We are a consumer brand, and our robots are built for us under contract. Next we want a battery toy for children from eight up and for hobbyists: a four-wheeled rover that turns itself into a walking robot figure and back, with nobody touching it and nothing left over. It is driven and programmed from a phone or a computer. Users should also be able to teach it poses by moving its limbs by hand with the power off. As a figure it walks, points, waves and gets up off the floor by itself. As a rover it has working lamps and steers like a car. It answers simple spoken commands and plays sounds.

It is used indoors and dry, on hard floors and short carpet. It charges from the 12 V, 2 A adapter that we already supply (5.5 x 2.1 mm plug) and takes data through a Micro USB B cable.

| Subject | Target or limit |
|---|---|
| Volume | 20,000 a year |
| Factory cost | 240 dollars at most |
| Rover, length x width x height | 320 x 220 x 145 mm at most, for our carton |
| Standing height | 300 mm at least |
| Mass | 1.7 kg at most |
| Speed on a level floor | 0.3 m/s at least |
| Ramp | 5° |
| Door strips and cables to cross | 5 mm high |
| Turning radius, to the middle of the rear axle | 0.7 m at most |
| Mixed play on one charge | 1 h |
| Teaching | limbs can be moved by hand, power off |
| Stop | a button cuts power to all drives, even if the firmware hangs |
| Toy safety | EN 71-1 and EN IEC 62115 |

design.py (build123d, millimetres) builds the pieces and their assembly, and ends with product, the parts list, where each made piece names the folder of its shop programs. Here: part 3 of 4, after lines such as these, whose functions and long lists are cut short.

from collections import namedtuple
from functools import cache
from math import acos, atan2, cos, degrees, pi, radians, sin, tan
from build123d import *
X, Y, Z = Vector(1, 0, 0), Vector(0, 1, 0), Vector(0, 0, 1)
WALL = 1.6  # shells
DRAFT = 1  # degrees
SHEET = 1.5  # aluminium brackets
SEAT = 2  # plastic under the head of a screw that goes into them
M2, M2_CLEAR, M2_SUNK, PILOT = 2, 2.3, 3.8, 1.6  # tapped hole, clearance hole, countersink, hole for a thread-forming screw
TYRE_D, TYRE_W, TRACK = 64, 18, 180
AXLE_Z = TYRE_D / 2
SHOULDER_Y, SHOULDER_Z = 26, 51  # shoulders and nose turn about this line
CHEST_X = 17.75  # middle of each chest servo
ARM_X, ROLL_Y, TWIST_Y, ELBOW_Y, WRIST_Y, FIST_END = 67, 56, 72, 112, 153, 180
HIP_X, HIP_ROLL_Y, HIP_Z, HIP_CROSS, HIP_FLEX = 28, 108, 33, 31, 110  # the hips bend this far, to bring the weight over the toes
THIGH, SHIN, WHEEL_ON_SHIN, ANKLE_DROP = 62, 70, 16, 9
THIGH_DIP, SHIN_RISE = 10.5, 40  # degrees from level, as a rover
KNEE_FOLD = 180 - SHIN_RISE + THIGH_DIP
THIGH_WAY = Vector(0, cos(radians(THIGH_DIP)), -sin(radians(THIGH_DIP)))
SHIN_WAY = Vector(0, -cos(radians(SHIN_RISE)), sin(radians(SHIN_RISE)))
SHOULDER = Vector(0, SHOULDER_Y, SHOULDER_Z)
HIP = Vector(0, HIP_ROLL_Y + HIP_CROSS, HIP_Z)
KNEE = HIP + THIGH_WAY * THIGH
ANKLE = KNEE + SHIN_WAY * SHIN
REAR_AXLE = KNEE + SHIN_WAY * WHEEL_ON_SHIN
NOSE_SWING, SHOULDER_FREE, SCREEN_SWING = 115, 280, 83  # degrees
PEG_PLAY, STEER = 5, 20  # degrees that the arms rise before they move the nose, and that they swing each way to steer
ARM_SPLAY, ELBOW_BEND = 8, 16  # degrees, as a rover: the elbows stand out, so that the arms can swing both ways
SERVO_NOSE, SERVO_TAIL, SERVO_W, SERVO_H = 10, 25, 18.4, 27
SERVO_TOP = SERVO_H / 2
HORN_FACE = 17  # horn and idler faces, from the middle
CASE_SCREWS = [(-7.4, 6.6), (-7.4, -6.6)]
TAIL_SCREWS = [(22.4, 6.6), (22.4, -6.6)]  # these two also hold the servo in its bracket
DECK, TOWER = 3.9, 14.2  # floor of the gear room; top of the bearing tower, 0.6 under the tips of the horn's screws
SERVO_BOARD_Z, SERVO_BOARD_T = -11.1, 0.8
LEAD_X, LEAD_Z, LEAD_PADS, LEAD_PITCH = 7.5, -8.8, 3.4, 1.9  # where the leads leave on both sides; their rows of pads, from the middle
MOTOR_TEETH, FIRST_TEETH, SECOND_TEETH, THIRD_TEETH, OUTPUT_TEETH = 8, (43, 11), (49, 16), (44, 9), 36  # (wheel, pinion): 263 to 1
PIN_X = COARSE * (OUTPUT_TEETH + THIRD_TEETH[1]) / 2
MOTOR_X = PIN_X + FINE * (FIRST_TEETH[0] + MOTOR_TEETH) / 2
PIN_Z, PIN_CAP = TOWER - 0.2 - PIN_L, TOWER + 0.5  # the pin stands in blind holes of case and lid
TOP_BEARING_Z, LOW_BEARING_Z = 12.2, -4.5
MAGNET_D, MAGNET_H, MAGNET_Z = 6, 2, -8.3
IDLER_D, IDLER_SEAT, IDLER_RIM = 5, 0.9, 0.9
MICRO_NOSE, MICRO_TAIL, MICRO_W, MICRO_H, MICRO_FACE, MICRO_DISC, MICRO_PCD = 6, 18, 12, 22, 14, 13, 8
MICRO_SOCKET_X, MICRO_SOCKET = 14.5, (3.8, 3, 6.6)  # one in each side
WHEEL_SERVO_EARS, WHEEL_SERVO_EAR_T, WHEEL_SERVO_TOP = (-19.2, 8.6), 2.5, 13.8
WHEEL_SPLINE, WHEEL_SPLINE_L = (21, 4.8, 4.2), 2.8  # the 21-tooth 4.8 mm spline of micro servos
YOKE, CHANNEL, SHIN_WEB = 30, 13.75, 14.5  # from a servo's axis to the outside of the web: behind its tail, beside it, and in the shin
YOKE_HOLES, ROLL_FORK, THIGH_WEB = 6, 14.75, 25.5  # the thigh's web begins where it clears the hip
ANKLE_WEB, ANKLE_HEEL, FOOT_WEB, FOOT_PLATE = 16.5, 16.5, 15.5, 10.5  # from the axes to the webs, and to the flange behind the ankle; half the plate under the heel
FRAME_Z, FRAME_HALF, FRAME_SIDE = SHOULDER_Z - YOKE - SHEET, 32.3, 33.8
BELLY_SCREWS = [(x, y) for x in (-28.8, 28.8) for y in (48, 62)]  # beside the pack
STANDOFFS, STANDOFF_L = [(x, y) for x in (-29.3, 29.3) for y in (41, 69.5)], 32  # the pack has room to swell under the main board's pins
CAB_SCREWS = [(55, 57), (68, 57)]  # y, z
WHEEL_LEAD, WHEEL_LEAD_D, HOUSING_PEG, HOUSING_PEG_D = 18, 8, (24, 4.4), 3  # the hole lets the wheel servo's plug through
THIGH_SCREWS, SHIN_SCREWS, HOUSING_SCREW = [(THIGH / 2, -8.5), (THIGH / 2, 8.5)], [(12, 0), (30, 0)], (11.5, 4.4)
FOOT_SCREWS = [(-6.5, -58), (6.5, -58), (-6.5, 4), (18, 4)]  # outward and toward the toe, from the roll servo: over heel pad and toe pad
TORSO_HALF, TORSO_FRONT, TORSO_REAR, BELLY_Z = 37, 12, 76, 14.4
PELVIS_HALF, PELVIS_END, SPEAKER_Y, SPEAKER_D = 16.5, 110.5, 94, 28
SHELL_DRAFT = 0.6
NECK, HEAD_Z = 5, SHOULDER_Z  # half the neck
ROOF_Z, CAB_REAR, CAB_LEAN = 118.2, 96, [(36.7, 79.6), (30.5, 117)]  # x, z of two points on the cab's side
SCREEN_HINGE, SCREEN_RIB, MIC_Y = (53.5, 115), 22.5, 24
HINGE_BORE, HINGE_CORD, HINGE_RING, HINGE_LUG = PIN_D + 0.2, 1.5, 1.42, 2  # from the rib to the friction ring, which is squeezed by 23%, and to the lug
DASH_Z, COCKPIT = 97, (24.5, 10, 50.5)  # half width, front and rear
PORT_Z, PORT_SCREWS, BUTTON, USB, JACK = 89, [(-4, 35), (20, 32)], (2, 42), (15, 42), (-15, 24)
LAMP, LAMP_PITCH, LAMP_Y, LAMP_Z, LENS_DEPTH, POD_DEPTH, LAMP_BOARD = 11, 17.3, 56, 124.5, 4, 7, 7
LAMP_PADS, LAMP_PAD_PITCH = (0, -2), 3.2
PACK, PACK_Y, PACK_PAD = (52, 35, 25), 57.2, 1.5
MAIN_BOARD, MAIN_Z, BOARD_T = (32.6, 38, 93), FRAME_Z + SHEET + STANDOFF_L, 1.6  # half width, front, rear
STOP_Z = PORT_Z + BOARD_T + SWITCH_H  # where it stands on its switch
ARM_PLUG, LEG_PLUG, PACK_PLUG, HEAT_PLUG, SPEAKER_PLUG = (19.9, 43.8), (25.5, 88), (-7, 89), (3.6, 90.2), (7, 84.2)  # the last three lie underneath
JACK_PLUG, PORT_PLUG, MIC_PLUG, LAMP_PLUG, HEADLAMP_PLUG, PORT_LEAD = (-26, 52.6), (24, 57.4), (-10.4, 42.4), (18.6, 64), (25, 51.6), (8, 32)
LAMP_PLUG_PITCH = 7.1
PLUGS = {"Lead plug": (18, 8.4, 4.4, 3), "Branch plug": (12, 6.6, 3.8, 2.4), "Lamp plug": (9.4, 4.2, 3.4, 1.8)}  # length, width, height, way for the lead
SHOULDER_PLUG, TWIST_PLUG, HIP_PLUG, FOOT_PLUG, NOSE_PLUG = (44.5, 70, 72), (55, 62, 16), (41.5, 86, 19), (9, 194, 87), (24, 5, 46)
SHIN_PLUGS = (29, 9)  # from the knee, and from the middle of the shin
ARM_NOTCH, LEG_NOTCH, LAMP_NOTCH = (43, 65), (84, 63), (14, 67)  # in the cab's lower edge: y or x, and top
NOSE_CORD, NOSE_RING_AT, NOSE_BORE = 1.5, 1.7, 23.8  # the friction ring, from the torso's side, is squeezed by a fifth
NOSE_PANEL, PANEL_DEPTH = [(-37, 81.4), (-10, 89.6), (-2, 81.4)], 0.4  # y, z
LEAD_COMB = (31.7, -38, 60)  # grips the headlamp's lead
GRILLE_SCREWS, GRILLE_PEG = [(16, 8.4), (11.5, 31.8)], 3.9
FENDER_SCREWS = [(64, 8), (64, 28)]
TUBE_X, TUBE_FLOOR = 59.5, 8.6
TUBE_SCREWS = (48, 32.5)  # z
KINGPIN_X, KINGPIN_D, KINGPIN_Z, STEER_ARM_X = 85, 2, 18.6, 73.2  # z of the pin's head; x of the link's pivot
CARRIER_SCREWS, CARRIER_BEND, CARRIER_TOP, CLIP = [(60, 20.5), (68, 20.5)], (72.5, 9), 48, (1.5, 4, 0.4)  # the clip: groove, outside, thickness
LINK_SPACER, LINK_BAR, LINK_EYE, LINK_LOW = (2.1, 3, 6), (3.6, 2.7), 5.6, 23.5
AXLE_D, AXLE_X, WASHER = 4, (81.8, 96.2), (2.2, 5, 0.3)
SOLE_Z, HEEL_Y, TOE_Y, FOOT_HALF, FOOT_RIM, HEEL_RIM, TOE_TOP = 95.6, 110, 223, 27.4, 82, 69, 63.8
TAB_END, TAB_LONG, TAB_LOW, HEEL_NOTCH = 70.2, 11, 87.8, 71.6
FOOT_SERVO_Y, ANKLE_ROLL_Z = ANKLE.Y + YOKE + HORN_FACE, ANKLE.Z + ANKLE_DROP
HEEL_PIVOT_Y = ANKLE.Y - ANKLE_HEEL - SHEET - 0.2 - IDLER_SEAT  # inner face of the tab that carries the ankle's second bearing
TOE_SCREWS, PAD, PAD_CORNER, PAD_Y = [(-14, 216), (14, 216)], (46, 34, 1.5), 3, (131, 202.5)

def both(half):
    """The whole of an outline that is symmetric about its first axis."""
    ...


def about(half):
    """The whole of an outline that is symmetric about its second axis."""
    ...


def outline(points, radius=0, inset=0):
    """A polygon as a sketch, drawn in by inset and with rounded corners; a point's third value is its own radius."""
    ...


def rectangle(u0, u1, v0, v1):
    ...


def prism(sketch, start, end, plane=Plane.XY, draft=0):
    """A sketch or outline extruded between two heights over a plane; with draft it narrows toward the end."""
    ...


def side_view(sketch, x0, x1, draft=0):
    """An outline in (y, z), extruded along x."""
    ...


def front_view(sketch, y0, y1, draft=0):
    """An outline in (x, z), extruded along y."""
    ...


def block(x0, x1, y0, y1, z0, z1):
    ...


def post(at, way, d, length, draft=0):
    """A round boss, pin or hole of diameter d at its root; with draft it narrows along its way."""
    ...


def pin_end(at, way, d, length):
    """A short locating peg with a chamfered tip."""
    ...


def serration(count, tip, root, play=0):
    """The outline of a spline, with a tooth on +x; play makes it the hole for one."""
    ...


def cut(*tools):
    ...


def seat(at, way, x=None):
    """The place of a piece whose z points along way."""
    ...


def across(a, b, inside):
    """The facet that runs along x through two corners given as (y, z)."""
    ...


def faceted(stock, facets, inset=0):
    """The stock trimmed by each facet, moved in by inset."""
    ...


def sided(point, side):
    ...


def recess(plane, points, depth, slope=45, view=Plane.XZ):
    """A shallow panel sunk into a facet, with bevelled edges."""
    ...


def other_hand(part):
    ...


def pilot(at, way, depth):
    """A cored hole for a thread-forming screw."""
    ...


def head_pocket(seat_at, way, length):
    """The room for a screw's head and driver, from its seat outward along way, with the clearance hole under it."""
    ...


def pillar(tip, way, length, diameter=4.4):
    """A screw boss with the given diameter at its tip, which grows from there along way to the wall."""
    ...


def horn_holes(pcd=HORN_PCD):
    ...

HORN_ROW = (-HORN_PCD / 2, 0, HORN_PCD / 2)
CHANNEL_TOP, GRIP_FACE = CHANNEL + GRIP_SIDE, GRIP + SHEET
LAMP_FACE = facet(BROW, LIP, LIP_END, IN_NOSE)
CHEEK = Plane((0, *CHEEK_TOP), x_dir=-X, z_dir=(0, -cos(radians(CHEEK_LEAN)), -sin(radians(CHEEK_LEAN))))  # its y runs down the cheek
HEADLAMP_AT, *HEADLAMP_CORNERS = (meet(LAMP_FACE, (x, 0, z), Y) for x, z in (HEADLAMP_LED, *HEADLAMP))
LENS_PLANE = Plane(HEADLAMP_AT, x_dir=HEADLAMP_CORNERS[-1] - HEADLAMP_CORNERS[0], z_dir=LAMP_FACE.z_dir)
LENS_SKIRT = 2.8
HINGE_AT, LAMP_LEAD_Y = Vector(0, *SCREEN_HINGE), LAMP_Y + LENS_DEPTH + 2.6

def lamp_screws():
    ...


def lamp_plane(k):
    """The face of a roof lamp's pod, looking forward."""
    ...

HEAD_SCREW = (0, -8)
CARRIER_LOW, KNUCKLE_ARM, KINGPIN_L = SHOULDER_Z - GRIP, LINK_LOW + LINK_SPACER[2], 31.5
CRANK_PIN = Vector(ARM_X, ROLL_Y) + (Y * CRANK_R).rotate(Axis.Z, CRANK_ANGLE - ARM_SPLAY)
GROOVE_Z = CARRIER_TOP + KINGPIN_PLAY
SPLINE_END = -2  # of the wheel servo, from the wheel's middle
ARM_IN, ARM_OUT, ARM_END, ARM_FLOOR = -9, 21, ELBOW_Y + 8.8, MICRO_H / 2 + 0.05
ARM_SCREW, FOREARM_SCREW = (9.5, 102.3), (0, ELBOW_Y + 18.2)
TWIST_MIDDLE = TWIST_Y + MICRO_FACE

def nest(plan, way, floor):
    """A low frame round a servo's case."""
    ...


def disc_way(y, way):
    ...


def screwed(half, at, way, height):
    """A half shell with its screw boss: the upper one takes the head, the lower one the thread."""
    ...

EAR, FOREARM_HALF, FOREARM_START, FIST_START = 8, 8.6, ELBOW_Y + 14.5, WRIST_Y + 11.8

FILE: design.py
def forearm_body(wall, way):
    """High at the elbow, where its ear lies on the disc, and low at the wrist."""
    high, low, step = MICRO_FACE + WALL - wall, ARM_FLOOR + WALL - wall, WRIST_Y - 13 - wall / 2
    plan = outline(about([(FOREARM_HALF - wall, FOREARM_START + wall), (FOREARM_HALF - wall, WRIST_Y + 8.6 - wall, 4 - wall)]))
    profile = [(ELBOW_Y, -way), (ELBOW_Y, way * high), (step - 5, way * high), (step, way * low), (FIST_END, way * low), (FIST_END, -way)]
    return prism(plan, -way * 0.1 * bool(wall), way * 16, draft=SHELL_DRAFT) & side_view(profile, -12, 12)


def forearm_notch(way):
    """Over the wrist servo's socket."""
    y = WRIST_Y - MICRO_SOCKET_X
    return side_view([(y - 2.3, -way), (y - 2.1, 3.5 * way), (y + 2.1, 3.5 * way), (y + 2.3, -way)], FOREARM_HALF - 2.2, FOREARM_HALF + 1)


def forearm_half(way):
    wrist = rectangle(-MICRO_W / 2, MICRO_W / 2, WRIST_Y - MICRO_TAIL, WRIST_Y + MICRO_NOSE)
    with BuildPart() as half:
        add(forearm_body(0, way))
        cut(forearm_body(WALL, way))
        add(prism(about([(EAR, FOREARM_START + 1), (EAR, ELBOW_Y - EAR, EAR - 0.5)]), way * MICRO_FACE, way * (MICRO_FACE + WALL)))
        add(side_view([(FOREARM_START, 0), (FOREARM_START - 0.2, way * MICRO_FACE), (FOREARM_START + 1, way * MICRO_FACE), (FOREARM_START + 1, 0)], -EAR, EAR))
        add(nest(wrist, way, way * 15) & forearm_body(0.4, way) & block(-9, 9, WRIST_Y - 12, 170, -20, 20))
        add(prism(rectangle(-0.7, 0.7, FOREARM_SCREW[1], WRIST_Y - MICRO_TAIL), way * (MICRO_FACE + 0.5), 0, draft=SHELL_DRAFT))  # stops the servo's tail
        cut(disc_way(WRIST_Y, way), forearm_notch(way))
        cut(*[post((y, ELBOW_Y + x, way * 13), Z * way, M2_CLEAR, 4) for x, y in horn_holes(MICRO_PCD)])
    return half.part


def make_forearm_front():
    return screwed(forearm_half(-1), FOREARM_SCREW, -1, MICRO_FACE + 0.5)


def make_forearm_back():
    return screwed(forearm_half(1), FOREARM_SCREW, 1, MICRO_FACE + 0.5)


def fist_body(wall):
    top = MICRO_FACE + WALL - 1.1 * wall
    profile = [(FIST_START - bool(wall), top), (FIST_START + 2, top - 0.05), (FIST_START + 8, top - 5), (FIST_END - wall, top - 6.4, 3 - wall)]
    return side_view(both(profile), -15, 15) & front_view(outline(rectangle(wall - 10.5, 10 - wall, -20, 20)), FIST_START - 2, FIST_END + 1, 3)


@cache
def make_left_fist():
    """A closed hand, with the palm toward the body and the thumb toward the chest."""
    with BuildPart() as fist:
        add(fist_body(0))
        for z in (-6.45, -2.15, 2.15, 6.45):  # the four fingers, curled over the end
            add(front_view(outline(rectangle(-11, 7, z - 1.8, z + 1.8), 1.2), FIST_START, FIST_END + 0.7, DRAFT))
        add(front_view(outline(rectangle(-11.6, -5, -13.2, -3), 2), FIST_START, FIST_START + 10, 4))  # thumb
        for way in (1, -1):
            ear = prism(about([(EAR, FIST_START + 1), (EAR, WRIST_Y - EAR, EAR - 0.5)]), way * (MICRO_FACE - 1), way * (MICRO_FACE + WALL))
            add(faceted(ear, [Plane((0, WRIST_Y + 4, way * MICRO_FACE), z_dir=(0, -tan(radians(SHELL_DRAFT)), -way))]))
        cut(fist_body(WALL), *[post((y, WRIST_Y + x, -20), Z, M2_CLEAR, 40) for x, y in horn_holes(MICRO_PCD)])
    return fist.part


def make_right_fist():
    return other_hand(make_left_fist())


# ---------------------------------------------------------------- leg; covers lie in the coordinates of their channels

THIGH_COVER, THIGH_RIM, THIGH_BACK = (THIGH_WEB + 1, THIGH - 10.5), 2.8, CHANNEL_TOP + 0.2
THIGH_BACK_START, THIGH_BACK_H = 20, 5.7


def thigh_front_body(wall):
    (start, end), half = THIGH_COVER, 16.7 - 0.9 * wall
    return prism(both([(start - bool(wall), half), (end - wall, half, 2.2 - wall)]), THIGH_RIM + bool(wall) * 0.1, wall - WALL, draft=DRAFT)

def make_thigh_front():
    start, end = THIGH_COVER
    with BuildPart() as cover:
        add(thigh_front_body(0))
        add([prism(rectangle(start + 1, end - 4, y - 1.2, y + 1.2), -WALL, -2 * WALL, draft=10) for y in (-12, 12)])
        add(prism(both([(start + 4, 5), (end - 3, 2)]), -WALL, -WALL - 0.8, draft=30))
        cut(thigh_front_body(WALL), *[post((*at, 1), -Z, M2_CLEAR, 4) for at in THIGH_SCREWS])
    return cover.part


def thigh_back_body(wall):
    """A hood over the plug, open at both ends for its lead."""
    start = THIGH_BACK_START - 3 * bool(wall)
    return prism(rectangle(start, THIGH - start, wall - 15, 15 - wall), THIGH_BACK - 0.1 * bool(wall), THIGH_BACK + THIGH_BACK_H - wall, draft=10)


def make_thigh_back():
    with BuildPart() as cover:
        add(thigh_back_body(0))
        cut(thigh_back_body(WALL))
        add([pillar((*at, SHEET), Z, THIGH_BACK + THIGH_BACK_H - 1 - SHEET, 4) for at in THIGH_SCREWS])
        cut(*[pilot((*at, SHEET), Z, 6) for at in THIGH_SCREWS])
    return cover.part


SHIN_COVER_HALF, SHIN_RIM = 23.4, 23


def shin_cover_body(wall):
    return prism(both([(-3 + wall, SHIN_COVER_HALF - wall, 5 - wall), (SHIN - 8 + 2 * bool(wall), SHIN_COVER_HALF - wall)]), SHIN_RIM + 0.1 * bool(wall), wall - WALL, draft=SHELL_DRAFT)


def shin_cover_cutaways():
    """At the knee the sides stay low, for the wheel drive; at the ankle the front is open, for the foot."""
    knee = front_view([(-9, 1.2), (0, 1.2), (4, 4.4), (29.5, 4.4), (36, 24), (-9, 24)], -30, 30)
    return knee, front_view([(39, -9), (39.2, 0.5), (48, 3), (SHIN, 5), (SHIN, -9)], -30, 30)


def make_shin_cover():
    with BuildPart() as cover:
        add(shin_cover_body(0))
        for s in range(1, 37, 5):  # louvres
            add([prism(rectangle(s - 1.5, s + 1.5, side * 3.4, side * 15), -WALL, -WALL - 1, draft=35) for side in (1, -1)])
        add([prism(rectangle(2, 35, y - 1.2, y + 1.2), -WALL, -WALL - 1.4, draft=15) for y in (-19, 19)])
        cut(shin_cover_body(WALL), *shin_cover_cutaways(), *[post((*at, 1), -Z, M2_CLEAR, 4) for at in SHIN_SCREWS])
    return cover.part


HOUSING_H = TRACK / 2 + SPLINE_END - WHEEL_SERVO_TOP - HIP_X - HORN_FACE - SHEET


def housing_body(wall):
    return prism(outline(rectangle(-22.6 + wall, 12 - wall, wall - 8.6, 8.6 - wall), 5 - wall), HOUSING_H + 0.1 * bool(wall), 2 + wall, draft=SHELL_DRAFT)


def on_housing(*spots):
    return [(s - WHEEL_ON_SHIN, h) for s, h in both(spots)]


def make_wheel_housing():
    """Stands on the shin's outer flange, about the wheel's axis, with x toward the ankle."""
    with BuildPart() as housing:
        add([housing_body(0), prism(outline(rectangle(-11.5, 10.6, -7.2, 7.2), 3), 2.1, 0)])
        add([pin_end((*at, 0), -Z, HOUSING_PEG_D, SHEET - 0.1) for at in on_housing(HOUSING_PEG)])
        cut(housing_body(WALL), post((WHEEL_LEAD - WHEEL_ON_SHIN, 0, 0), Z, WHEEL_LEAD_D, 4))
        add([pillar((x, 0, HOUSING_H), -Z, HOUSING_H - 3, 4) for x in WHEEL_SERVO_EARS])
        cut(*[pilot((x, 0, HOUSING_H), -Z, 7) for x in WHEEL_SERVO_EARS], *[head_pocket((*at, SEAT), Z, 1.7) for at in on_housing(HOUSING_SCREW)])
    return housing.part


def make_wheel_servo():
    """Micro servo that turns without end; z = 0 is the underside of its ears."""
    with BuildPart() as case:
        add([prism(outline(rectangle(-16.7, 6.1, -6.1, 6.1), 0.6), -15.9, 6.8), prism(outline(rectangle(-21.45, 10.85, -6.1, 6.1), 1), 0, WHEEL_SERVO_EAR_T)])
        add([post((0, 0, 6.8), Z, 11.6, 4), post((-6.6, 0, 6.8), Z, 5.6, 4)])
        cut(post((0, 0, 8.8), Z, WHEEL_SPLINE[1] + 0.2, 2), *[post((x, 0, 0), Z, 2.1, WHEEL_SERVO_EAR_T) for x in WHEEL_SERVO_EARS])
    return case.part


def make_wheel_spline():
    start = WHEEL_SERVO_TOP - WHEEL_SPLINE_L
    with BuildPart() as output:
        add([post((0, 0, 8.8), Z, WHEEL_SPLINE[1] + 0.1, start - 8.8), prism(serration(*WHEEL_SPLINE), start, WHEEL_SERVO_TOP)])
        cut(post((0, 0, WHEEL_SERVO_TOP), -Z, M2, 4))
    return output.part


# ---------------------------------------------------------------- foot, with its sole up


def foot_body(wall):
    plan = rectangle(HIP_X - FOOT_HALF + wall, HIP_X + FOOT_HALF - wall, HEEL_Y + wall, TOE_Y - wall)
    return prism(outline(plan, 3 - wall), HEEL_RIM - 0.1 * bool(wall), SOLE_Z - wall, draft=SHELL_DRAFT)


def foot_cutaway():
    """The sides are low, but for the heel."""
    return side_view([(HEEL_Y + 9, 50), (HEEL_Y + 9.3, HEEL_RIM), (HEEL_Y + 24, FOOT_RIM), (240, FOOT_RIM), (240, 50)], -10, 70)


def heel_notch(behind=1):
    """Lets the shin in when the toes are stretched"""
    return front_view([(HIP_X + x, z) for x, z in about([(25, HEEL_RIM - 1), (24, HEEL_NOTCH)])], HEEL_Y - behind, HEEL_Y + WALL + 0.8)


def heel_tab(wall):
    start = HIP_X + FOOT_HALF + 0.8
    return prism(outline(rectangle(start + wall, TAB_END - wall, HEEL_Y + 0.6 + wall, HEEL_Y + TAB_LONG - wall), 2 - wall), TAB_LOW - 0.1 * bool(wall), SOLE_Z + 0.5 - wall, draft=DRAFT)


def foot_screws(height):
    return [(HIP_X + x, FOOT_SERVO_Y + y, ANKLE_ROLL_Z + FOOT_WEB + height) for x, y in FOOT_SCREWS]


def sole_pockets():
    return [head_pocket(at, Z, 5) for at in foot_screws(SEAT)] + [head_pocket((HIP_X + x, y, FOOT_RIM + 2), Z, 13) for x, y in TOE_SCREWS]


def sole_ribs():
    """The bracket's plate lies on them: two from heel to toe, and one across at each pair of screws"""
    lines = [rectangle(HIP_X + x - 0.6, HIP_X + x + 0.6, HEEL_Y + 1, TOE_Y - 1) for x, _ in FOOT_SCREWS[:2]]
    lines += [rectangle(HIP_X - FOOT_HALF + 1, HIP_X + FOOT_HALF - 1, FOOT_SERVO_Y + y - 0.6, FOOT_SERVO_Y + y + 0.6) for _, y in FOOT_SCREWS[1:3]]
    return [prism(line, SOLE_Z - 1, ANKLE_ROLL_Z + FOOT_WEB, draft=DRAFT) for line in lines]


def pad_outline(more=0):
    return outline(rectangle(-PAD[0] / 2 - more, PAD[0] / 2 + more, -PAD[1] / 2 - more, PAD[1] / 2 + more), PAD_CORNER)


@cache
def make_left_foot():
    side = HIP_X + FOOT_HALF
    with BuildPart() as foot:
        add([foot_body(0), heel_tab(0)])
        chamfer(foot.faces().filter_by(Plane.XY).sort_by(Axis.Z)[-1].edges(), 0.8)
        add(prism(rectangle(side - 1, side + 1.6, HEEL_Y + 2.4, HEEL_Y + TAB_LONG - 1.6), TAB_LOW + 0.8, SOLE_Z - 0.6, draft=DRAFT))
        add(front_view([(side - 1, HEEL_RIM), (side, HEEL_RIM), (side + 0.3, TAB_LOW + 1), (side - 1, TAB_LOW + 1)], HEEL_Y + 2.4, HEEL_Y + TAB_LONG - 1.6))
        cut(foot_body(WALL), heel_tab(WALL), foot_cutaway(), heel_notch())
        add([*sole_ribs(), *(pillar(at, Z, SOLE_Z - 1 - at[2], 7.2) for at in foot_screws(0))])
        add([pillar((HIP_X + x, y, FOOT_RIM), Z, SOLE_Z - 1 - FOOT_RIM, 7.2) for x, y in TOE_SCREWS])
        cut(*sole_pockets(), *[prism(pad_outline(0.2), SOLE_Z - 0.4, SOLE_Z + 1).translate((HIP_X, y, 0)) for y in PAD_Y])
        for x in (-13, 0, 13):  # slots of the deck
            cut(*[prism(outline(rectangle(HIP_X + x - 5, HIP_X + x + 5, y - 1.2, y + 1.2), 1), SOLE_Z - WALL, SOLE_Z + 1) for y in range(155, 181, 6)])
    return foot.part


def make_right_foot():
    return other_hand(make_left_foot())


TOE_START, TOE_CAP = ANKLE.Y + YOKE + 1, across((211, TOE_TOP), (TOE_Y, 76), (0, 200, 80))


def toe_body(wall):
    plan = outline(about([(FOOT_HALF - 0.2 - wall, TOE_START - 2 * bool(wall)), (FOOT_HALF - 0.2 - wall, TOE_Y - 0.2 - wall, 3 - wall)]))
    return faceted(prism(plan, FOOT_RIM + 0.1 * bool(wall), TOE_TOP + wall, draft=SHELL_DRAFT), [TOE_CAP], wall)


def make_toe_cover():
    with BuildPart() as cover:
        add(toe_body(0))
        cut(toe_body(WALL))
        add([pillar((*at, FOOT_RIM), -Z, 15, 4.2) & toe_body(0.5) & block(-30, 30, 200, 230, 60, FOOT_RIM) for at in TOE_SCREWS])
        cut(*[pilot((*at, FOOT_RIM), -Z, 7) for at in TOE_SCREWS])
        cut(*[prism(outline(rectangle(x - 1.5, x + 1.5, 184, 206), 1), TOE_TOP - 1, TOE_TOP + 0.5) for x in (-12, -6, 0, 6, 12)])
        cut(*[recess(TOE_CAP, rectangle(-12, 12, TOE_TOP + rise, TOE_TOP + rise + 1.4), PANEL_DEPTH, 50) for rise in (1.8, 4.1, 6.4, 8.7)])  # the toe's vent
    return cover.part


def make_sole_pad():
    with BuildPart() as pad:
        add(prism(pad_outline(), 0, PAD[2]))
    return pad.part


# ---------------------------------------------------------------- where the copies go, what moves with what, and the order of assembly

places, servos, plugs, bodies = {}, {}, {}, {"torso": []}
joins, joints, loops, couples, drives, order = [], [], [], [], [], []
SCREW, SUNK_SCREW, PIVOT_SCREW, HUB_SCREW, TAIL_SCREW = "Screw M2x4", "Countersunk screw M2x4", "Screw M2x10", "Screw M2x22", "Screw M2x31"
GRILLE_TAPPER, SHORT_TAPPER, TAPPER, LINK_TAPPER, CASE_TAPPER = (f"Tapping screw 2x{length}" for length in (5, 6, 8, 12, 22))
HANDS = {1: "Left", -1: "Right"}
SERVO_RATING = {"rated": 0.4, "peak": 1.2, "speed": 360}
MICRO_RATING = {"rated": 0.13, "peak": 0.4, "speed": 480}
WHEEL_RATING = {"rated": 0.05, "peak": 0.15, "speed": 780}


def xyz(vector):
    return [round(part, 5) for part in Vector(vector)]


def spot(frame, *point):
    return (frame * Pos(*point)).position


def heading(frame, way):
    return spot(frame, *way) - frame.position


def put(piece, at, body):
    places.setdefault(piece, []).append(at)
    copy = f"{piece}-{len(places[piece])}"
    bodies.setdefault(body, []).append(copy)
    return copy


def step(way, *copies, travel=60):
    return {"put": list(copies), "from": xyz(way), "travel": travel}


def group(name, first, *steps):
    order.append({"group": name, "steps": [{"put": [first]}, *steps]})
    return f"@{name}"


def screws(kind, frame, points, way, body, travel=60):
    """Screws whose heads bear at the points of a frame and face along its way."""
    return step(heading(frame, way), *[put(kind, frame * seat(point, way), body) for point in points], travel=travel)


def hinge(name, on, moves, at, axis, **more):
    joints.append({"name": name, "type": "hinge", "on": on, "moves": moves, "at": xyz(at), "axis": xyz(axis), **more})


def output_frame(frame, holes):
    """A servo's frame, turned about z until its x lies along the holes of the horn."""
    turn = degrees(atan2(holes.dot(heading(frame, Y)), holes.dot(heading(frame, X))))
    return frame * Rot(0, 0, turn), turn


def joint_servo(name, on, moves, axis, span, frame, holes, case):
    """One joint with its servo, built up as a group. The case sits on one of the two links and the horn on the other."""
    link, up = on if case == moves else moves, heading(frame, Z)
    servos[name], (output, turn) = frame, output_frame(frame, holes)
    hinge(name, on, moves, frame.position, axis, range=span)
    shell, lid, base = (put(f"Servo {part}", frame, case) for part in ("case", "lid", "base"))
    shaft, horn, magnet = put("Output gear", output, link), put("Horn", output, link), put("Sensor magnet", output * Pos(0, 0, MAGNET_Z), link)
    top, low = (
        [put(f"{kind} bearing {ring} ring", frame * Pos(0, 0, z), body) for ring, body in (("outer", case), ("inner", link))]
        for kind, z in (("Top", TOP_BEARING_Z), ("Low", LOW_BEARING_Z))
    )
    pin, motor = put("Gear pin", frame * Pos(PIN_X, 0, PIN_Z), case), put("Servo motor", frame * Pos(MOTOR_X, 0, 0), case)
    board = put("Servo board", frame * Pos(0, 0, SERVO_BOARD_Z), case)
    train, driver, wheel = [shaft], name, OUTPUT_TEETH
    for piece, x, (next_wheel, pinion) in (("Third gear", PIN_X, THIRD_TEETH), ("Second gear", 0, SECOND_TEETH), ("First gear", PIN_X, FIRST_TEETH), ("Motor pinion", MOTOR_X, (0, MOTOR_TEETH))):
        ratio, body = -wheel / pinion, f"{name} {piece.lower()}"
        turn *= ratio
        train.append(put(piece, frame * Pos(x, 0, 0) * Rot(0, 0, turn), body))
        hinge(body, case, body, spot(frame, x, 0, DECK), axis if case == on else -axis)
        couples.append({"follows": body, "drive": driver, "ratio": ratio, "between": train[:-3:-1]})
        driver, wheel = body, next_wheel
    drives.append({"joint": name, "by": [motor, train[-1]], **SERVO_RATING})
    joins.extend([[top[0], lid, "press"], [low[0], shell, "press"], [pin, shell, "press"], [motor, shell, "glue"], [motor, board, "solder"]])
    joins.extend([[low[1], shaft, "press"], [magnet, shaft, "glue"]])  # the ring sits on a k5 seat, drawn line to line
    steps = [step(up, *low), step(up, pin), step(-up, motor, train[-1]), *[step(up, gear) for gear in train[-2::-1]]]
    steps += [step(up, group(f"{name} lid", lid, step(-up, *top))), step(-up, magnet), step(-up, board), step(-up, base)]
    return group(f"{name} servo", shell, *steps, screws(CASE_TAPPER, frame, [(*at, -SERVO_TOP) for at in CASE_SCREWS], -Z, case), step(up, horn))


def tail_screws(frame, bracket, body):
    """The long screws enter from the bracket's +y flange."""
    way = round(heading(bracket, Y).dot(heading(frame, Z)))
    return screws(TAIL_SCREW, frame, [(*at, way * GRIP_FACE) for at in TAIL_SCREWS], Z * way, body)


def horn_screws(frame, holes, body):
    output = output_frame(frame, holes)[0]
    return step(heading(frame, Z), *[put(SUNK_SCREW if x else SCREW, output * Pos(x, 0, HORN_FACE + SHEET), body) for x in HORN_ROW])


def idler(frame, body):
    at = frame * seat((0, 0, -HORN_FACE - SHEET), -Z)
    return [step(heading(at, Z), put("Idler bush", at, body), travel=15), screws(TAPPER, at, [(0, 0, 0.2 + IDLER_RIM)], Z, body, travel=15)]


def yoked(name, servo, frame, body):
    """A servo in its yoke, and the yoke's frame."""
    yoke = frame * seat((YOKE, 0, 0), -X, -Y)
    return group(f"{name} yoke", put("Servo yoke", yoke, body), step(heading(yoke, Z), servo), tail_screws(frame, yoke, body)), yoke


def yoke_screws(kind, yoke):
    return screws(kind, yoke, [(0, y, -SHEET) for y in (-YOKE_HOLES, YOKE_HOLES)], -Z, "torso", travel=80)


def micro_servo(name, on, moves, axis, span, frame, holes, case):
    hinge(name, on, moves, frame.position, axis, range=span)
    unit = [put("Micro servo", frame, case), put("Micro servo output", output_frame(frame, holes)[0], on if case == moves else moves)]
    drives.append({"joint": name, "by": unit, **MICRO_RATING})
    return unit


def lead_plug(kind, load, at, way, flat, body):
    """The plug in the lead to a joint's servo or a lamp. The lead runs along way and carries it."""
    plugs[load] = kind, seat(at, flat, way)
    return put(kind, plugs[load][1], body)


def wheel(name, rim_name, at):
    rim_copy, tyre = put(rim_name, at, name), put("Tyre", at, name)
    joins.append([tyre, rim_copy, "press"])  # it is stretched over the rim
    return group(name, rim_copy, step(heading(at, -Z), tyre))


def arm_frames(side):
    """Of the straight arm, and of upper arm and forearm as they lie."""
    line = seat((side * ARM_X, 0, SHOULDER_Z), Z * side, X * side)
    swung = lambda y, angle: Pos(0, y, 0) * Rot(0, 0, angle) * Pos(0, -y, 0)
    upper = line * swung(ROLL_Y, -ARM_SPLAY)
    return line, upper, upper * swung(ELBOW_Y, ELBOW_BEND)


def arm(side):
    """From the fork at the shoulder to the fist."""
    hand, (straight, high, low) = HANDS[side].lower(), arm_frames(side)
    yoke, upper, fore, fist = (f"{hand} {link}" for link in ("arm fork", "upper arm", "forearm", "fist"))
    up, high_way, low_way = heading(high, Z), heading(high, Y), heading(low, Y)
    fork_at = seat(spot(high, 0, TWIST_Y, 0), -high_way, heading(high, X * side))
    twist = micro_servo(f"{hand} arm twist", yoke, upper, high_way * side, [-90, 90], high * seat((0, TWIST_MIDDLE, 0), Y, X), Z, upper)
    elbow = micro_servo(f"{hand} elbow", upper, fore, Z * side, [-25 - ELBOW_BEND, 115 - ELBOW_BEND], high * Pos(0, ELBOW_Y, 0), low_way, upper)
    wrist = micro_servo(f"{hand} wrist", fore, fist, Z * side, [-90, 90], low * seat((0, WRIST_Y, 0), Z, -Y), low_way, fore)
    ears = lambda y, body: [screws(SCREW, low, [(0, y + x, way * (MICRO_FACE + WALL)) for x, _ in horn_holes(MICRO_PCD)], Z * way, body) for way in (1, -1)]
    steps = [step(up, *twist), step(up, *elbow), step(up, put("Upper arm back", high, upper)), screws(TAPPER, high, [(*ARM_SCREW, 2)], Z, upper)]
    steps += [step(-up, put("Forearm front", low, fore)), step(up, *wrist), step(up, put("Forearm back", low, fore)), screws(TAPPER, low, [(*FOREARM_SCREW, 2)], Z, fore), *ears(ELBOW_Y, fore)]
    steps += [step(low_way, put(f"{HANDS[side]} fist", low * straight.inverse() * Pos(straight.position), fist)), *ears(WRIST_Y, fist)]
    steps += [step(-high_way, put("Arm fork", fork_at, yoke)), screws(SCREW, fork_at, [(0, y, SHEET) for y, _ in horn_holes(MICRO_PCD)], Z, yoke)]
    return group(f"{hand} arm", put("Upper arm front", high, upper), *steps)


def steering(side):
    """The steps that fit knuckle, drag link and front wheel. The arm's crank passes dead centre, so the wheel stays within 24 degrees wherever the arm goes."""
    name, out = HANDS[side].lower(), X * side
    body, yoke, knuckle, link, rolling = (f"{name} {part}" for part in ("shoulder", "arm fork", "knuckle", "drag link", "front wheel"))
    kingpin, eye, crank, hub = Vector(side * KINGPIN_X, 0), out * STEER_ARM_X, sided(CRANK_PIN, side), Vector(side * TRACK / 2, 0, AXLE_Z)
    crank_low, axle_end = SHOULDER_Z - HORN_FACE - SHEET - LINK_SPACER[2], seat((side * AXLE_X[1], 0, AXLE_Z), out)
    hinge(f"{name} steering", body, knuckle, kingpin + Z * CARRIER_TOP - Z * 5, Z)
    hinge(link, yoke, link, crank + Z * KNUCKLE_ARM, Z)
    hinge(rolling, knuckle, rolling, hub, X)
    loops.append({"between": [link, knuckle], "at": xyz(eye + Z * crank_low), "axis": xyz(Z)})
    upright, pin = put("Knuckle", Rot(0, 0, 90 - 90 * side), knuckle), put("Kingpin", Pos(kingpin + Z * KINGPIN_Z), knuckle)
    unit = group(knuckle, upright, step(out, put("Stub axle", seat((side * AXLE_X[0], 0, AXLE_Z), out, Z), knuckle)), step(-Z, pin))
    steps = [step(-Z, unit), step(out, put("Kingpin clip", seat(kingpin + Z * (GROOVE_Z + 0.05), Z, -out), knuckle), travel=15)]
    steps.append({"put": [put("Drag link", seat(eye + Z * ((crank_low + KNUCKLE_ARM) / 2), Z, crank - eye), link)], "path": [xyz(Y * 7), xyz(out * 60)]})
    for at, kind, on in ((eye + Z * LINK_LOW, LINK_TAPPER, knuckle), (crank + Z * crank_low, PIVOT_SCREW, yoke)):
        steps += [step(-Z, put("Link spacer", Pos(at), on)), step(-Z, put("Washer", seat(at, -Z), on)), screws(kind, seat(at, -Z), [(0, 0, WASHER[2])], Z, on)]
    return steps + [step(out, wheel(rolling, "Front rim", seat(hub, out))), step(out, put("Washer", axle_end, knuckle)), screws(SCREW, axle_end, [(0, 0, WASHER[2])], Z, knuckle)]


def shoulder(side):
    """The steps that hang a shoulder on its chest servo, with arm, tubes, front wheel and fender."""
    hand, out, name = HANDS[side], X * side, HANDS[side].lower()
    body, yoke, across_arm = f"{name} shoulder", f"{name} arm fork", heading(arm_frames(side)[1], X * side)
    frame_at, roll = seat(SHOULDER + out * (ARM_X - CHANNEL), out, Y), seat((side * ARM_X, ROLL_Y, SHOULDER_Z), Z, -Y)
    servo = joint_servo(f"{name} shoulder roll", body, yoke, -Z * side, [-STEER, 96 - ARM_SPLAY], roll, across_arm, body)
    unit = group(body, put(f"{hand} shoulder frame", frame_at, body), step(out, servo), tail_screws(roll, Pos() * Rot(90, 0, 0), body))
    hub = screws(HUB_SCREW, frame_at, [(0, y, SHEET) for y in HORN_ROW], Z, body)
    steps = [step(out, put(f"{hand} shoulder", Pos(), body)), step(out, unit), hub]
    steps += [step(out, put(f"{hand} wheel carrier", Pos(), body)), screws(TAIL_SCREW, Pos(), [(side * x, y, SHOULDER_Z + GRIP_FACE) for x, y in CARRIER_SCREWS], Z, body)]
    steps += [step(Z, lead_plug("Lead plug", f"{name} shoulder roll", sided(SHOULDER_PLUG, side), Y, out, "torso")), step(out, arm(side)), horn_screws(roll, across_arm, yoke), *idler(roll, body)]
    twist_plug = step(-Z, lead_plug("Branch plug", f"{name} arm twist", sided(TWIST_PLUG, side), Y, out, body))
    steps += [step(-Y, put(f"{hand} tubes", Pos(), body), travel=100), screws(TAPPER, Pos(), [(side * TUBE_X, TUBE_FLOOR - WALL, z) for z in TUBE_SCREWS], -Y, body, travel=90)]
    fender = [step(Z, put(f"{hand} fender", Pos(), body), travel=100), screws(SCREW, Pos(), [(side * x, y, SHOULDER_Z + GRIP_FACE + SEAT) for x, y in FENDER_SCREWS], Z, body)]
    return steps + steering(side) + [twist_plug] + fender


def ankle_pair(side):
    """Both servos of the ankle in their brackets; and the frame of the pitch servo."""
    out, name = X * side, HANDS[side].lower()
    shin, ankle, body = (f"{name} {link}" for link in ("shin", "ankle", "foot"))
    pitch, roll = seat(ANKLE + out * HIP_X, out, Y), seat((side * HIP_X, FOOT_SERVO_Y, ANKLE_ROLL_Z), -Y, out)
    yoke, bracket = seat(pitch.position + Z * ANKLE_WEB, -Z, Y), seat(roll.position + Z * FOOT_WEB, -Z, out)
    bush, tab = seat((side * HIP_X, ANKLE.Y - ANKLE_HEEL, ANKLE_ROLL_Z), Y), seat((side * HIP_X, HEEL_PIVOT_Y - SHEET, ANKLE_ROLL_Z), -Y)
    pitch_servo = joint_servo(f"{name} ankle pitch", shin, ankle, X, [0, 130], pitch, X.cross(SHIN_WAY), ankle)
    roll_servo = joint_servo(f"{name} ankle roll", ankle, body, Y * side, [-30, 30], roll, X, body)
    steps = [step(Y, roll_servo), horn_screws(roll, X, ankle), step(Z, put(f"{HANDS[side]} foot bracket", bracket, body)), tail_screws(roll, bracket, body)]
    steps += [step(Y, put("Idler bush", bush, body), travel=15), screws(PIVOT_SCREW, tab, [(0, 0, 0)], Z, body), step(Y, put("Nut", bush * Pos(0, 0, 0.2 + IDLER_RIM), body), travel=15)]
    return group(ankle, put("Ankle yoke", yoke, ankle), *steps, step(-Z, pitch_servo), tail_screws(pitch, yoke, ankle)), pitch


def foot(side):
    """The steps that put the foot's shell on its bracket."""
    body, middle = f"{HANDS[side].lower()} foot", Pos(side * HIP_X, 0, 0)
    shell, pads = put(f"{HANDS[side]} foot", Pos(), body), [put("Sole pad", middle * Pos(0, y, SOLE_Z - 0.4), body) for y in PAD_Y]
    joins.extend([pad, shell, "glue"] for pad in pads)
    steps = [step(Z, lead_plug("Branch plug", f"{HANDS[side].lower()} ankle roll", sided(FOOT_PLUG, side), Y, -Z, body)), step(Z, shell), screws(SCREW, Pos(), [sided(at, side) for at in foot_screws(SEAT)], Z, body)]
    toe = {"put": [put("Toe cover", middle, body)], "path": [[0, 0, -0.5], [0, 70, 0]]}
    return steps + [toe, screws(TAPPER, middle, [(*at, FOOT_RIM + 2) for at in TOE_SCREWS], Z, body), step(Z, *pads)]


def rear_wheel(side):
    name, at = f"{HANDS[side].lower()} rear wheel", seat(REAR_AXLE + X * (side * TRACK / 2), X * side, SHIN_WAY)
    return [step(X * side, wheel(name, "Rear rim", at)), screws(SCREW, at, [(0, 0, SPLINE_END + WALL)], Z, name)]


def leg(side):
    """From the hip's cross to the foot's bracket, with the wheel's drive."""
    hand, out, name = HANDS[side], X * side, HANDS[side].lower()
    hip, thigh, shin, driven = (f"{name} {link}" for link in ("hip", "thigh", "shin", "rear wheel"))
    aside, thigh_back, shin_back = out * HIP_X, X.cross(THIGH_WAY), X.cross(SHIN_WAY)
    pitch, knee = seat(HIP + aside, out, THIGH_WAY), seat(KNEE + aside, out, -THIGH_WAY)
    thigh_at, shin_at = seat(pitch.position - thigh_back * CHANNEL, thigh_back, THIGH_WAY), seat(knee.position - shin_back * SHIN_WEB, shin_back, SHIN_WAY)
    pair = joint_servo(f"{name} hip pitch", hip, thigh, X, [THIGH_DIP - HIP_FLEX, THIGH_DIP + 90], pitch, Z, thigh), joint_servo(f"{name} knee", thigh, shin, X, [-KNEE_FOLD, 0], knee, shin_back, thigh)
    steps = [step(thigh_back, pair[0]), step(thigh_back, pair[1]), tail_screws(pitch, thigh_at, thigh), tail_screws(knee, thigh_at, thigh)]
    steps.append(step(thigh_back, lead_plug("Lead plug", f"{name} knee", spot(thigh_at, THIGH / 2, 0, CHANNEL + (SERVO_W + PLUGS["Lead plug"][2]) / 2 + 0.1), THIGH_WAY, thigh_back, thigh)))
    steps += [step(thigh_back, put("Thigh back", thigh_at, thigh)), step(-thigh_back, put("Thigh front", thigh_at, thigh)), screws(TAPPER, thigh_at, [(*at, -WALL) for at in THIGH_SCREWS], -Z, thigh)]
    steps += [step(-Y, put("Hip cross", seat((side * HIP_X, HIP_ROLL_Y + ROLL_FORK, HIP_Z), -Y, Z * side), hip)), horn_screws(pitch, Z, hip), *idler(pitch, thigh)]
    upper = group(thigh, put("Thigh channel", thigh_at, thigh), *steps)
    lower, ankle = ankle_pair(side)
    housing = seat(REAR_AXLE + out * (HIP_X + HORN_FACE + SHEET), out, SHIN_WAY)
    motor_at = housing * Pos(0, 0, HOUSING_H)
    motor = [put("Wheel servo", motor_at, shin), put("Wheel servo spline", motor_at, driven)]
    hinge(driven, shin, driven, motor_at.position, X)
    drives.append({"joint": driven, "by": motor, **WHEEL_RATING})
    steps = [step(-shin_back, put("Shin cover", shin_at, shin)), screws(SCREW, shin_at, [(*at, -WALL) for at in SHIN_SCREWS], -Z, shin)]
    on_web = spot(shin_at, SHIN_PLUGS[0], 0, SHEET + PLUGS["Branch plug"][2] / 2 + 0.1)  # these two are mated last, with the knee straight
    steps.append(step(shin_back, *[lead_plug("Branch plug", joint, on_web + out * (way * SHIN_PLUGS[1]), SHIN_WAY, shin_back, shin) for joint, way in ((f"{name} ankle pitch", -1), (driven, 1))]))
    steps += [step(Z, lower, travel=100), horn_screws(ankle, shin_back, shin), *idler(ankle, f"{name} ankle")]
    steps += [step(-Z, upper, travel=100), horn_screws(knee, shin_back, shin), *idler(knee, thigh)]
    steps += [step(out, put("Wheel housing", housing, shin)), screws(SCREW, housing, [(*at, SEAT) for at in on_housing(HOUSING_SCREW)], Z, shin)]
    steps += [step(out, *motor), screws(TAPPER, motor_at, [(x, 0, WHEEL_SERVO_EAR_T) for x in WHEEL_SERVO_EARS], Z, shin)]
    return group(f"{name} leg", put(f"{hand} shin channel", shin_at, shin), *steps)


def cab():
    """With windscreen, roof lamps, pipes, the sockets under the windscreen, and the stop button that reaches through it."""
    shell, bar, screen = put("Cab", Pos(), "torso"), put("Lamp bar", Pos(), "torso"), put("Windscreen", Pos(), "windscreen")
    pods = [lamp_plane(k).location for k in (-1, 0, 1)]
    boards, lenses = [put("Lamp board", pod * Pos(0, 0, -1.8), "torso") for pod in pods], [put("Roof lens", pod, "torso") for pod in pods]
    pipes, microphone = [put(f"{HANDS[side]} pipe", Pos(), "torso") for side in HANDS], put("Microphone", Pos(0, MIC_Y, DASH_Z + 4.8 - WALL), "torso")
    pins = [put("Hinge pin", seat(HINGE_AT + X * (side * (SCREEN_RIB - 2)), X * side), "torso") for side in HANDS]
    joins.extend([*([lens, bar, "glue"] for lens in lenses), *([pipe, shell, "glue"] for pipe in pipes), *([pin, shell, "press"] for pin in pins), [microphone, shell, "glue"]])
    rings = [put("Hinge ring", seat(HINGE_AT + X * (side * (SCREEN_RIB + HINGE_RING)), X), "torso") for side in HANDS]
    hinge("windscreen", "torso", "windscreen", HINGE_AT, -X, range=[0, SCREEN_SWING], holds_by=[rings[0], screen])
    steps = [step(-Z, microphone, travel=80), step(Z, put("Charging jack", Pos(*JACK, DASH_Z), "torso")), step(-Z, put("Jack nut", Pos(*JACK, DASH_Z - WALL - 2), "torso"))]
    ports, switch = put("Port board", Pos(0, 0, PORT_Z), "torso"), put("Stop switch", Pos(*BUTTON, PORT_Z + BOARD_T), "torso")
    joins.append([switch, ports, "solder"])
    steps.append(step(-Z, put("Stop button", Pos(*BUTTON, STOP_Z), "torso"), travel=80))
    steps += [step(-Z, group("port board", ports, step(Z, switch))), screws(SHORT_TAPPER, Pos(), [(*at, PORT_Z) for at in PORT_SCREWS], -Z, "torso")]
    steps += [step(Z, group("roof lamps", bar, step(-Y, *boards), step(-Y, *lenses))), screws(SHORT_TAPPER, Pos(), [(*at, ROOF_Z - WALL) for at in lamp_screws()], -Z, "torso", travel=80)]
    steps += [step(Z, screen), step(Z, *rings), *[step(X * side, pin) for side, pin in zip(HANDS, pins)], *[step(X * side, pipe) for side, pipe in zip(HANDS, pipes)]]
    return group("cab", shell, *steps)


def nose():
    halves = []
    for side, hand in HANDS.items():
        face = Plane(sided(HEADLAMP_AT, side), x_dir=sided(LENS_PLANE.x_dir, side) * side, z_dir=sided(LENS_PLANE.z_dir, side))
        half, lens = put(f"{hand} nose", Pos(), "nose"), put(f"{hand} headlamp lens", face.location, "nose")
        board = put("Lamp board", face.location * Pos(0, 0, -LENS_SKIRT - SERVO_BOARD_T), "nose")
        joins.extend([[lens, half, "glue"], [board, lens, "glue"]])
        halves.append(group(f"{hand.lower()} nose", half, step(face.z_dir, lens), step(-face.z_dir, board, travel=20)))
    hinge("nose", "torso", "nose", SHOULDER, X, range=[0, NOSE_SWING], holds_by=["Friction ring-1", "Left nose-1"])
    pegs = [(side * x, v) for x, v in GRILLE_SCREWS for side in HANDS]
    washers = step(-CHEEK.z_dir, *[put("Washer", CHEEK.location * seat((*at, -WALL), -Z), "nose") for at in pegs], travel=20)
    fixing = screws(GRILLE_TAPPER, CHEEK.location, [(*at, -WALL - WASHER[2]) for at in pegs], -Z, "nose", travel=20)
    return group("nose", put("Grille", CHEEK.location, "nose"), *[step(-CHEEK.z_dir, half) for half in halves], washers, fixing)


def nose_bush(side):
    at = seat(SHOULDER + X * (side * TORSO_HALF), X * side, Z)
    ring = put("Friction ring", at * Pos(0, 0, NOSE_RING_AT), "torso")
    return step(X * side, group(f"{HANDS[side].lower()} bush", put("Nose bush", at, "torso"), step(-X * side, ring)))


def pose(hand=None, **angles):
    """The same angles for the joints of both sides, or of one."""
    return {f"{side} {joint.replace('_', ' ')}": angle for joint, angle in angles.items() for side in ([hand] if hand else ("left", "right"))}


def unfolded(joint):
    """Where the other joints stand before this one has the room for its whole range."""
    hand, name = joint.split(" ", 1)
    arms_out, legs_straight = pose(shoulder_roll=70), pose(knee=-KNEE_FOLD, ankle_pitch=0 if name == "knee" else 50)
    if name in ("arm twist", "elbow", "wrist"):
        return pose(hand, shoulder_roll=70) | legs_straight
    if name.startswith("shoulder"):
        return legs_straight | pose(hand, shoulder_pitch=-60, shoulder_roll=12)
    return arms_out | legs_straight | pose("right" if hand == "left" else "left", hip_roll=25)

def robot():
    """Lays out every copy and lists the steps, from the torso's frame outward."""
    chests = {side: seat(SHOULDER + X * (side * CHEST_X), X * side, -Z) for side in HANDS}
    hips = {side: seat((side * HIP_X, HIP_ROLL_Y, HIP_Z), Z * side, -Y) for side in HANDS}
    frame, steps = put("Torso frame", Pos(0, 0, FRAME_Z), "torso"), []
    for side, hand in HANDS.items():
        name = f"{hand.lower()} hip roll"
        unit, yoke = yoked(name, joint_servo(name, "torso", f"{hand.lower()} hip", -Z * side, [-15, 45], hips[side], X, "torso"), hips[side], "torso")
        steps += [step(Y, unit), yoke_screws(SUNK_SCREW, yoke)]
    for side, hand in HANDS.items():
        name = f"{hand.lower()} shoulder pitch"
        unit, yoke = yoked(name, joint_servo(name, "torso", f"{hand.lower()} shoulder", X, [-SHOULDER_FREE, NOSE_SWING + PEG_PLAY], chests[side], Z, "torso"), chests[side], "torso")
        steps += [step(Z, unit, travel=80), yoke_screws(SCREW, yoke)]
    for side, hand in HANDS.items():
        steps += [step(Y, leg(side), travel=200), horn_screws(hips[side], X, f"{hand.lower()} hip"), *idler(hips[side], "torso")]
        steps.append(step(X * side, lead_plug("Lead plug", f"{hand.lower()} hip pitch", sided(HIP_PLUG, side), -Y, X * side, "torso")))
    deck = FRAME_Z + SHEET
    pad, pack = put("Pack pad", Pos(0, PACK_Y, deck), "torso"), put("Battery pack", Pos(0, PACK_Y, deck + PACK_PAD), "torso")
    belly, speaker = put("Belly", Pos(), "torso"), put("Loudspeaker", Pos(0, SPEAKER_Y, BELLY_Z + WALL + 1), "torso")
    cheeks = [put("Pack cheek", seat((side * PACK[0] / 2, PACK_Y, deck + PACK_PAD + PACK[2] / 2), X * side, Y), "torso") for side in HANDS]
    joins.extend([[pad, frame, "glue"], [pack, pad, "glue"], *([cheek, pack, "glue"] for cheek in cheeks), [speaker, belly, "glue"]])
    padded = group("pack", pack, *[step(X * side, cheek) for side, cheek in zip(HANDS, cheeks)])
    steps += [step(Z, *[put("Standoff", Pos(*at, deck), "torso") for at in STANDOFFS]), step(Z, pad), step(Z, padded)]
    steps += [step(-Z, group("belly", belly, step(Z, speaker))), screws(SCREW, Pos(), [(*at, FRAME_Z - SEAT) for at in BELLY_SCREWS], -Z, "torso")]
    steps += [step(Z, put("Main board", Pos(0, 0, MAIN_Z), "torso")), screws(SCREW, Pos(), [(*at, MAIN_Z + BOARD_T) for at in STANDOFFS], Z, "torso")]
    neck = Pos(0, 0, HEAD_Z)
    head = group("head", put("Faceplate", neck, "torso"), step(Z, put("Helmet", neck, "torso")), screws(TAPPER, neck, [(*HEAD_SCREW, 2)], Z, "torso"))
    steps += [step(Z, head), step(Z, cab(), travel=100)]
    steps += [screws(SCREW, Pos(), [(side * (TORSO_HALF - 0.05), *at) for at in CAB_SCREWS], X * side, "torso") for side in HANDS]
    lamp_plugs = step(-Z, *[lead_plug("Lamp plug", f"{hand.lower()} headlamp", sided(NOSE_PLUG, side), Z, Y, "torso") for side, hand in HANDS.items()])
    steps += [step(-Y, nose(), travel=120), lamp_plugs, *map(nose_bush, HANDS), *(each for side in HANDS for each in shoulder(side) + foot(side) + rear_wheel(side))]
    order.extend([{"put": [frame]}, *steps])
    for joint in joints:
        if joint["name"].startswith(("left", "right")) and "range" in joint:
            joint["after"] = {other: angle for other, angle in unfolded(joint["name"]).items() if other != joint["name"]}


def copies(name, piece):
    return [at * piece for at in places[name]]


# ---------------------------------------------------------------- leads

TRUNK, BRANCH, THIN, PACK_CORE = 1.3, 1, 0.8, 2  # cores in FEP: 20, 24, 26 and 16 AWG
BOARD_TOP = MAIN_Z + BOARD_T


Row = namedtuple("Row", "middle step ends", defaults=(None, False))  # pads or contacts in a line, one for each core; or where the cores end in a plug
XH, PH, ZH, VH, XT30 = 2.5, 2, 1.5, 3.96, 5  # pitches of the sockets


def lead(*runs, cores=3, d=BRANCH):
    """A bundle of cores through runs of points; each run begins with the name of the body that carries it. At a Row the cores fan out."""
    stations = [(body, point if isinstance(point, Row) else Row(Vector(point))) for body, *points in runs for point in points]
    chords = [(b.middle - a.middle).normalized() for (_, a), (_, b) in zip(stations, stations[1:])]
    ways = [chords[0], *((a + b).normalized() for a, b in zip(chords, chords[1:])), chords[-1]]
    asides = [Plane((0, 0, 0), z_dir=ways[0]).x_dir]
    for way in ways[1:]:
        asides.append((asides[-1] - way * asides[-1].dot(way)).normalized())

    def place(k, row, way, aside):
        if row.step is not None:
            return row.middle + row.step * (k - (cores - 1) / 2)
        turn = 2 * pi * k / cores
        return row.middle + (aside * cos(turn) + way.cross(aside) * sin(turn)) * (d / 2 / sin(pi / cores))

    core = lambda k: [[body, xyz(place(k, row, way, aside)), xyz(way)] for (body, row), way, aside in zip(stations, ways, asides)]
    starts = [0, *(n for n, (_, row) in enumerate(stations, 1) if row.ends)]
    return [{"d": d, "finish": "black rubber", "through": core(k)[start:end]} for start, end in zip(starts, [*starts[1:], None]) for k in range(cores)]


def servo_tail(name, way, lane=0, row=1):
    """From the near (1), middle (0) or far (-1) row of pads on a servo's board out through the notch on the side that faces way; lane counts toward the tail."""
    frame = servos[name]
    side = 1 if heading(frame, Y).dot(way) > 0 else -1
    pads = Row(spot(frame, LEAD_X, side * row * LEAD_PADS, SERVO_BOARD_Z + SERVO_BOARD_T), heading(frame, X) * LEAD_PITCH)
    rise = ((lane * (1 + row) / 3, row * LEAD_PADS + 2, LEAD_Z + (1 - row) * 1.4), (lane, SERVO_W / 2 - 2, LEAD_Z), (lane, SERVO_W / 2, LEAD_Z))
    return [pads, *(spot(frame, LEAD_X + x, side * y, z) for x, y, z in rise)]


def plug(at, side=1, step=X * XH, under=False, height=8):
    """Out of a socket on the main board."""
    return [Row(Vector(side * at[0], at[1], z), step) for z in ((MAIN_Z, MAIN_Z - height) if under else (BOARD_TOP, BOARD_TOP + height))]


def through_plug(load):
    """One lead ends in the socket, and the next begins in the plug."""
    kind, frame = plugs[load]
    return [Row(spot(frame, part * PLUGS[kind][0], 0, 0), ends=part == -0.4) for part in (-0.6, -0.4, 0.4, 0.6)]


def arm_leads(side):
    """The first loop is long enough to wind once round the shoulder's hub, the second for roll and twist together."""
    hand, at, (_, high, low) = HANDS[side].lower(), lambda *points: [sided(point, side) for point in points], arm_frames(side)
    body, upper, fore, chest, roll = (f"{hand} {name}" for name in ("shoulder", "upper arm", "forearm", "shoulder pitch", "shoulder roll"))
    on = lambda frame, *points: [spot(frame, x, y, side * z) for x, y, z in points]
    y, z, x, floor = ARM_NOTCH[0], ARM_NOTCH[1] - 1.7, MICRO_SOCKET_X, MICRO_W / 2 - MICRO_SOCKET[1]
    return [
        lead(["torso", *plug(ARM_PLUG, side, X * VH, height=17), *at((17, 42, 77), (12.5, 38.5, 74), (11, 36.6, 62), (10.6, 36.6, 54), (10, 36.9, 49)), *servo_tail(chest, Y, -1.5)[::-1]], d=TRUNK),
        lead(
            ["torso", *servo_tail(chest, Y, 1.5, -1), *at((7, 37.6, 44), (6, 36.6, 52), (6, 36.8, 60), (8, 34.4, 64.6), (14, 31.5, 65), (22, 33.5, 64.5), (29, y - 3, z), (34.5, y, z), (39, y, z), (43.5, y + 5, 66)), *through_plug(roll)],
            [body, *at((44.5, 88, 72), (43, 96, 67), (43, 93, 57), (45, 82, 50), (46, 68, 44), (47.5, 56, 42.2), (52, 50, 42.2)), *servo_tail(roll, -X * side, 1.5, -1)[::-1]],
            d=TRUNK,
        ),
        lead(
            [body, *servo_tail(roll, -X * side, -1.5), *at((54, 49.6, 40), (52.6, 47.6, 32), (53, 47, 22), (54.6, 50.5, 16.6)), *through_plug(f"{hand} arm twist")],
            [upper, *on(high, (-14, 80, -35), (-14, 93, -30), (-13.5, 99, -17), (-12.6, 101, -5), (-9, 101.2, 0), (-5, 101.8, -2), (0, 101.8, -7), (3, 98.5, -8.6), (4, 94, -8.8), (11, 88, -9), (x, TWIST_MIDDLE, -6.5), (x, TWIST_MIDDLE, -floor))],
        ),
        lead([upper, *on(high, (x, TWIST_MIDDLE, floor), (x, TWIST_MIDDLE + 0.4, 6.5), (x, 90, 9), (x, 98, 8.4), (x + 0.8, 101.5, 4), (x + 0.3, 104.5, 0.5), (x, ELBOW_Y - floor, 0))]),
        lead(
            [upper, *on(high, (x, ELBOW_Y + floor, 0), (x, 121.5, 0), (18, 125, -4), (20, 127, -13))],
            [fore, *on(low, (21, 130, -21), (20, 137, -19), (17, 139, -9), (13.5, WRIST_Y - x, -2), (9, WRIST_Y - x, 0), (floor, WRIST_Y - x, 0))],
        ),
    ]


def leg_leads(side):
    hand, at = HANDS[side].lower(), lambda *points: [sided(point, side) for point in points]
    thigh, shin, ankle, sole = (f"{hand} {link}" for link in ("thigh", "shin", "ankle", "foot"))
    hip_roll, hip_pitch, knee, pitch, roll, driven = (f"{hand} {joint}" for joint in ("hip roll", "hip pitch", "knee", "ankle pitch", "ankle roll", "rear wheel"))
    back, inner, (y, top), level = X.cross(THIGH_WAY), HIP_X + LEAD_Z, LEG_NOTCH, HIP_Z + side * LEAD_Z
    in_thigh = lambda *points: at(*(HIP + X * x + THIGH_WAY * s + back * h for x, s, h in points))
    in_shin = lambda *points: at(*(KNEE + X * x + SHIN_WAY * s - X.cross(SHIN_WAY) * h for x, s, h in points))
    to_hip = at((29, 86.5, 76), (31.6, y + 0.6, 71.5), (32.6, y, top + 0.4), (35.6, y, top - 1.9), (39, y, top - 2.4), (41.4, 86, 54), (44, 94, level + 8), (42, 98.4, level + 1))
    return [
        lead(["torso", *plug(LEG_PLUG, side, X * VH, height=17), *to_hip, *servo_tail(hip_roll, X * side, 1.5, -1)[::-1]], d=TRUNK),
        lead(
            ["torso", *servo_tail(hip_roll, X * side, -1.5), *at((40.5, 103, level - 2), (42, 104, 20)), *through_plug(hip_pitch), *at((44, 71, 22), (46, 76, 30), (47, 92, 32), (46, 106, 34), (42, 113, 44), (39.5, 118, 54))],
            [thigh, *at((33, 130, 56), (24, 141, 53), (19.4, 146.4, 47)), *servo_tail(hip_pitch, back, -1.5)[::-1]],
            d=TRUNK,
        ),
        lead([thigh, *servo_tail(hip_pitch, back, 1.5, -1), *in_thigh((inner + 2, 11, 12), (26, 16, 12)), *through_plug(knee), *in_thigh((26, THIGH - 16.5, 11.8), (inner + 2, THIGH - 11.6, 11.6)), *servo_tail(knee, back, 2.2, -1)[::-1]], d=TRUNK),
        lead(
            [thigh, *servo_tail(knee, back, -2.5)],
            [shin, *in_shin((inner - 2, 11.5, 8), (inner - 4, 17, 6.5), (inner - 3.5, 27, 5.5), (inner + 2, 33, 5.5), (inner + 7, 27, 7), (inner + 6.5, 19, 9), (inner + 3, 17.5, 10.8)), *through_plug(pitch)],
            [shin, *in_shin((inner - 1, 41, 8), (inner - 2, 46, 0), (inner - 1, 53, -6.5))],
            [ankle, *at((inner, 154.2, 53)), *servo_tail(pitch, -Z)[::-1]],
        ),
        lead(
            [thigh, *servo_tail(knee, back, -0.3, 0)],
            [shin, *in_shin((inner + 3, 12.5, 7.4), (29, 17, 6.5), (29.5, 26, 5.5), (32, 27, 7), (33, 19, 8), (35, 17.5, 10.6)), *through_plug(driven)],
            [shin, *in_shin((38, 39, 8), (40, 35, 5), (41.8, 25, 5.6), (43, WHEEL_LEAD + 2, 2.6), (46, WHEEL_LEAD + 1, 2.2), (51, WHEEL_LEAD + 1.5, 2.4), (56, 23.6, 4.2), (59.5, 23.8, 4.2), (61, WHEEL_ON_SHIN + 6.1, 4.2))],
        ),
        lead(
            [ankle, *servo_tail(pitch, Z), *at((inner - 0.4, 156.5, 78.8), (17, 166, 79.4), (16, 174, 79), (13, 180, 80))],
            [sole, *through_plug(roll), *at((11, 207, 87.2), (19, 208.4, 87.2), (28, 204.5, 87.6), (33.4, 202.4, 87.4)), *servo_tail(roll, Z)[::-1]],
        ),
    ]


def coiled(x, y, z, radius, way=Y):
    """One turn of slack, falling from z."""
    return [Vector(x, y, z - 0.8 * k) + (way * radius).rotate(Axis.Z, 72 * k) for k in range(6)]


def lamp_leads():
    """The roof lamps' leads let the cab lie beside the torso while they are plugged. Those of the headlamps hang in a loop, for the swing of the nose."""
    leads, pads = [], [Row(spot(board, *LAMP_PADS, 0), heading(board, -X) * LAMP_PAD_PITCH) for board in places["Lamp board"]]
    for k, row in zip((-1, 0, 1), pads):
        x, y, socket = k * LAMP_PITCH, LAMP_LEAD_Y, (LAMP_PLUG[0] + k * LAMP_PLUG_PITCH, LAMP_PLUG[1])
        run = [row, (x, y + 0.4, LAMP_Z - 2.2), (x, y + 0.6, 120), (x, y + 0.6, 113), *coiled(x, 70, 102, 7.5, -X), ((x + socket[0]) / 2, 65, 80)]
        leads.append(lead(["torso", *run, *plug(socket, step=X * PH)[::-1]], cores=2, d=THIN))
    for (side, hand), row in zip(HANDS.items(), pads[3:]):
        x, z, socket = LAMP_NOTCH[0], LAMP_NOTCH[1] - 1.5, (HEADLAMP_PLUG[0] + ZH * side, HEADLAMP_PLUG[1])
        gripped = [Row(sided(LEAD_COMB, side) + Z * rise, X * 0.8) for rise in (3, 1, -1, -3)]
        inside = [row, row.middle - sided(LAMP_FACE.z_dir, side) * 4, *gripped, *(sided(point, side) for point in ((31, -35, 45), (30, -28, 32), (30, -16, 24), (29, -2, 23), (26, 4, 31)))]
        run = [*through_plug(f"{hand.lower()} headlamp"), *(sided(point, side) for point in ((21, 5, 59), (x, 9, z), (x, 16, z), (9, 26, 73 + side)))]
        leads.append(lead(["nose", *inside], ["torso", *run, (8, 40, 80 + side), (socket[0] - 6, 51, 75 + side), *plug(socket, step=X * ZH)[::-1]], cores=2, d=THIN))
    return leads
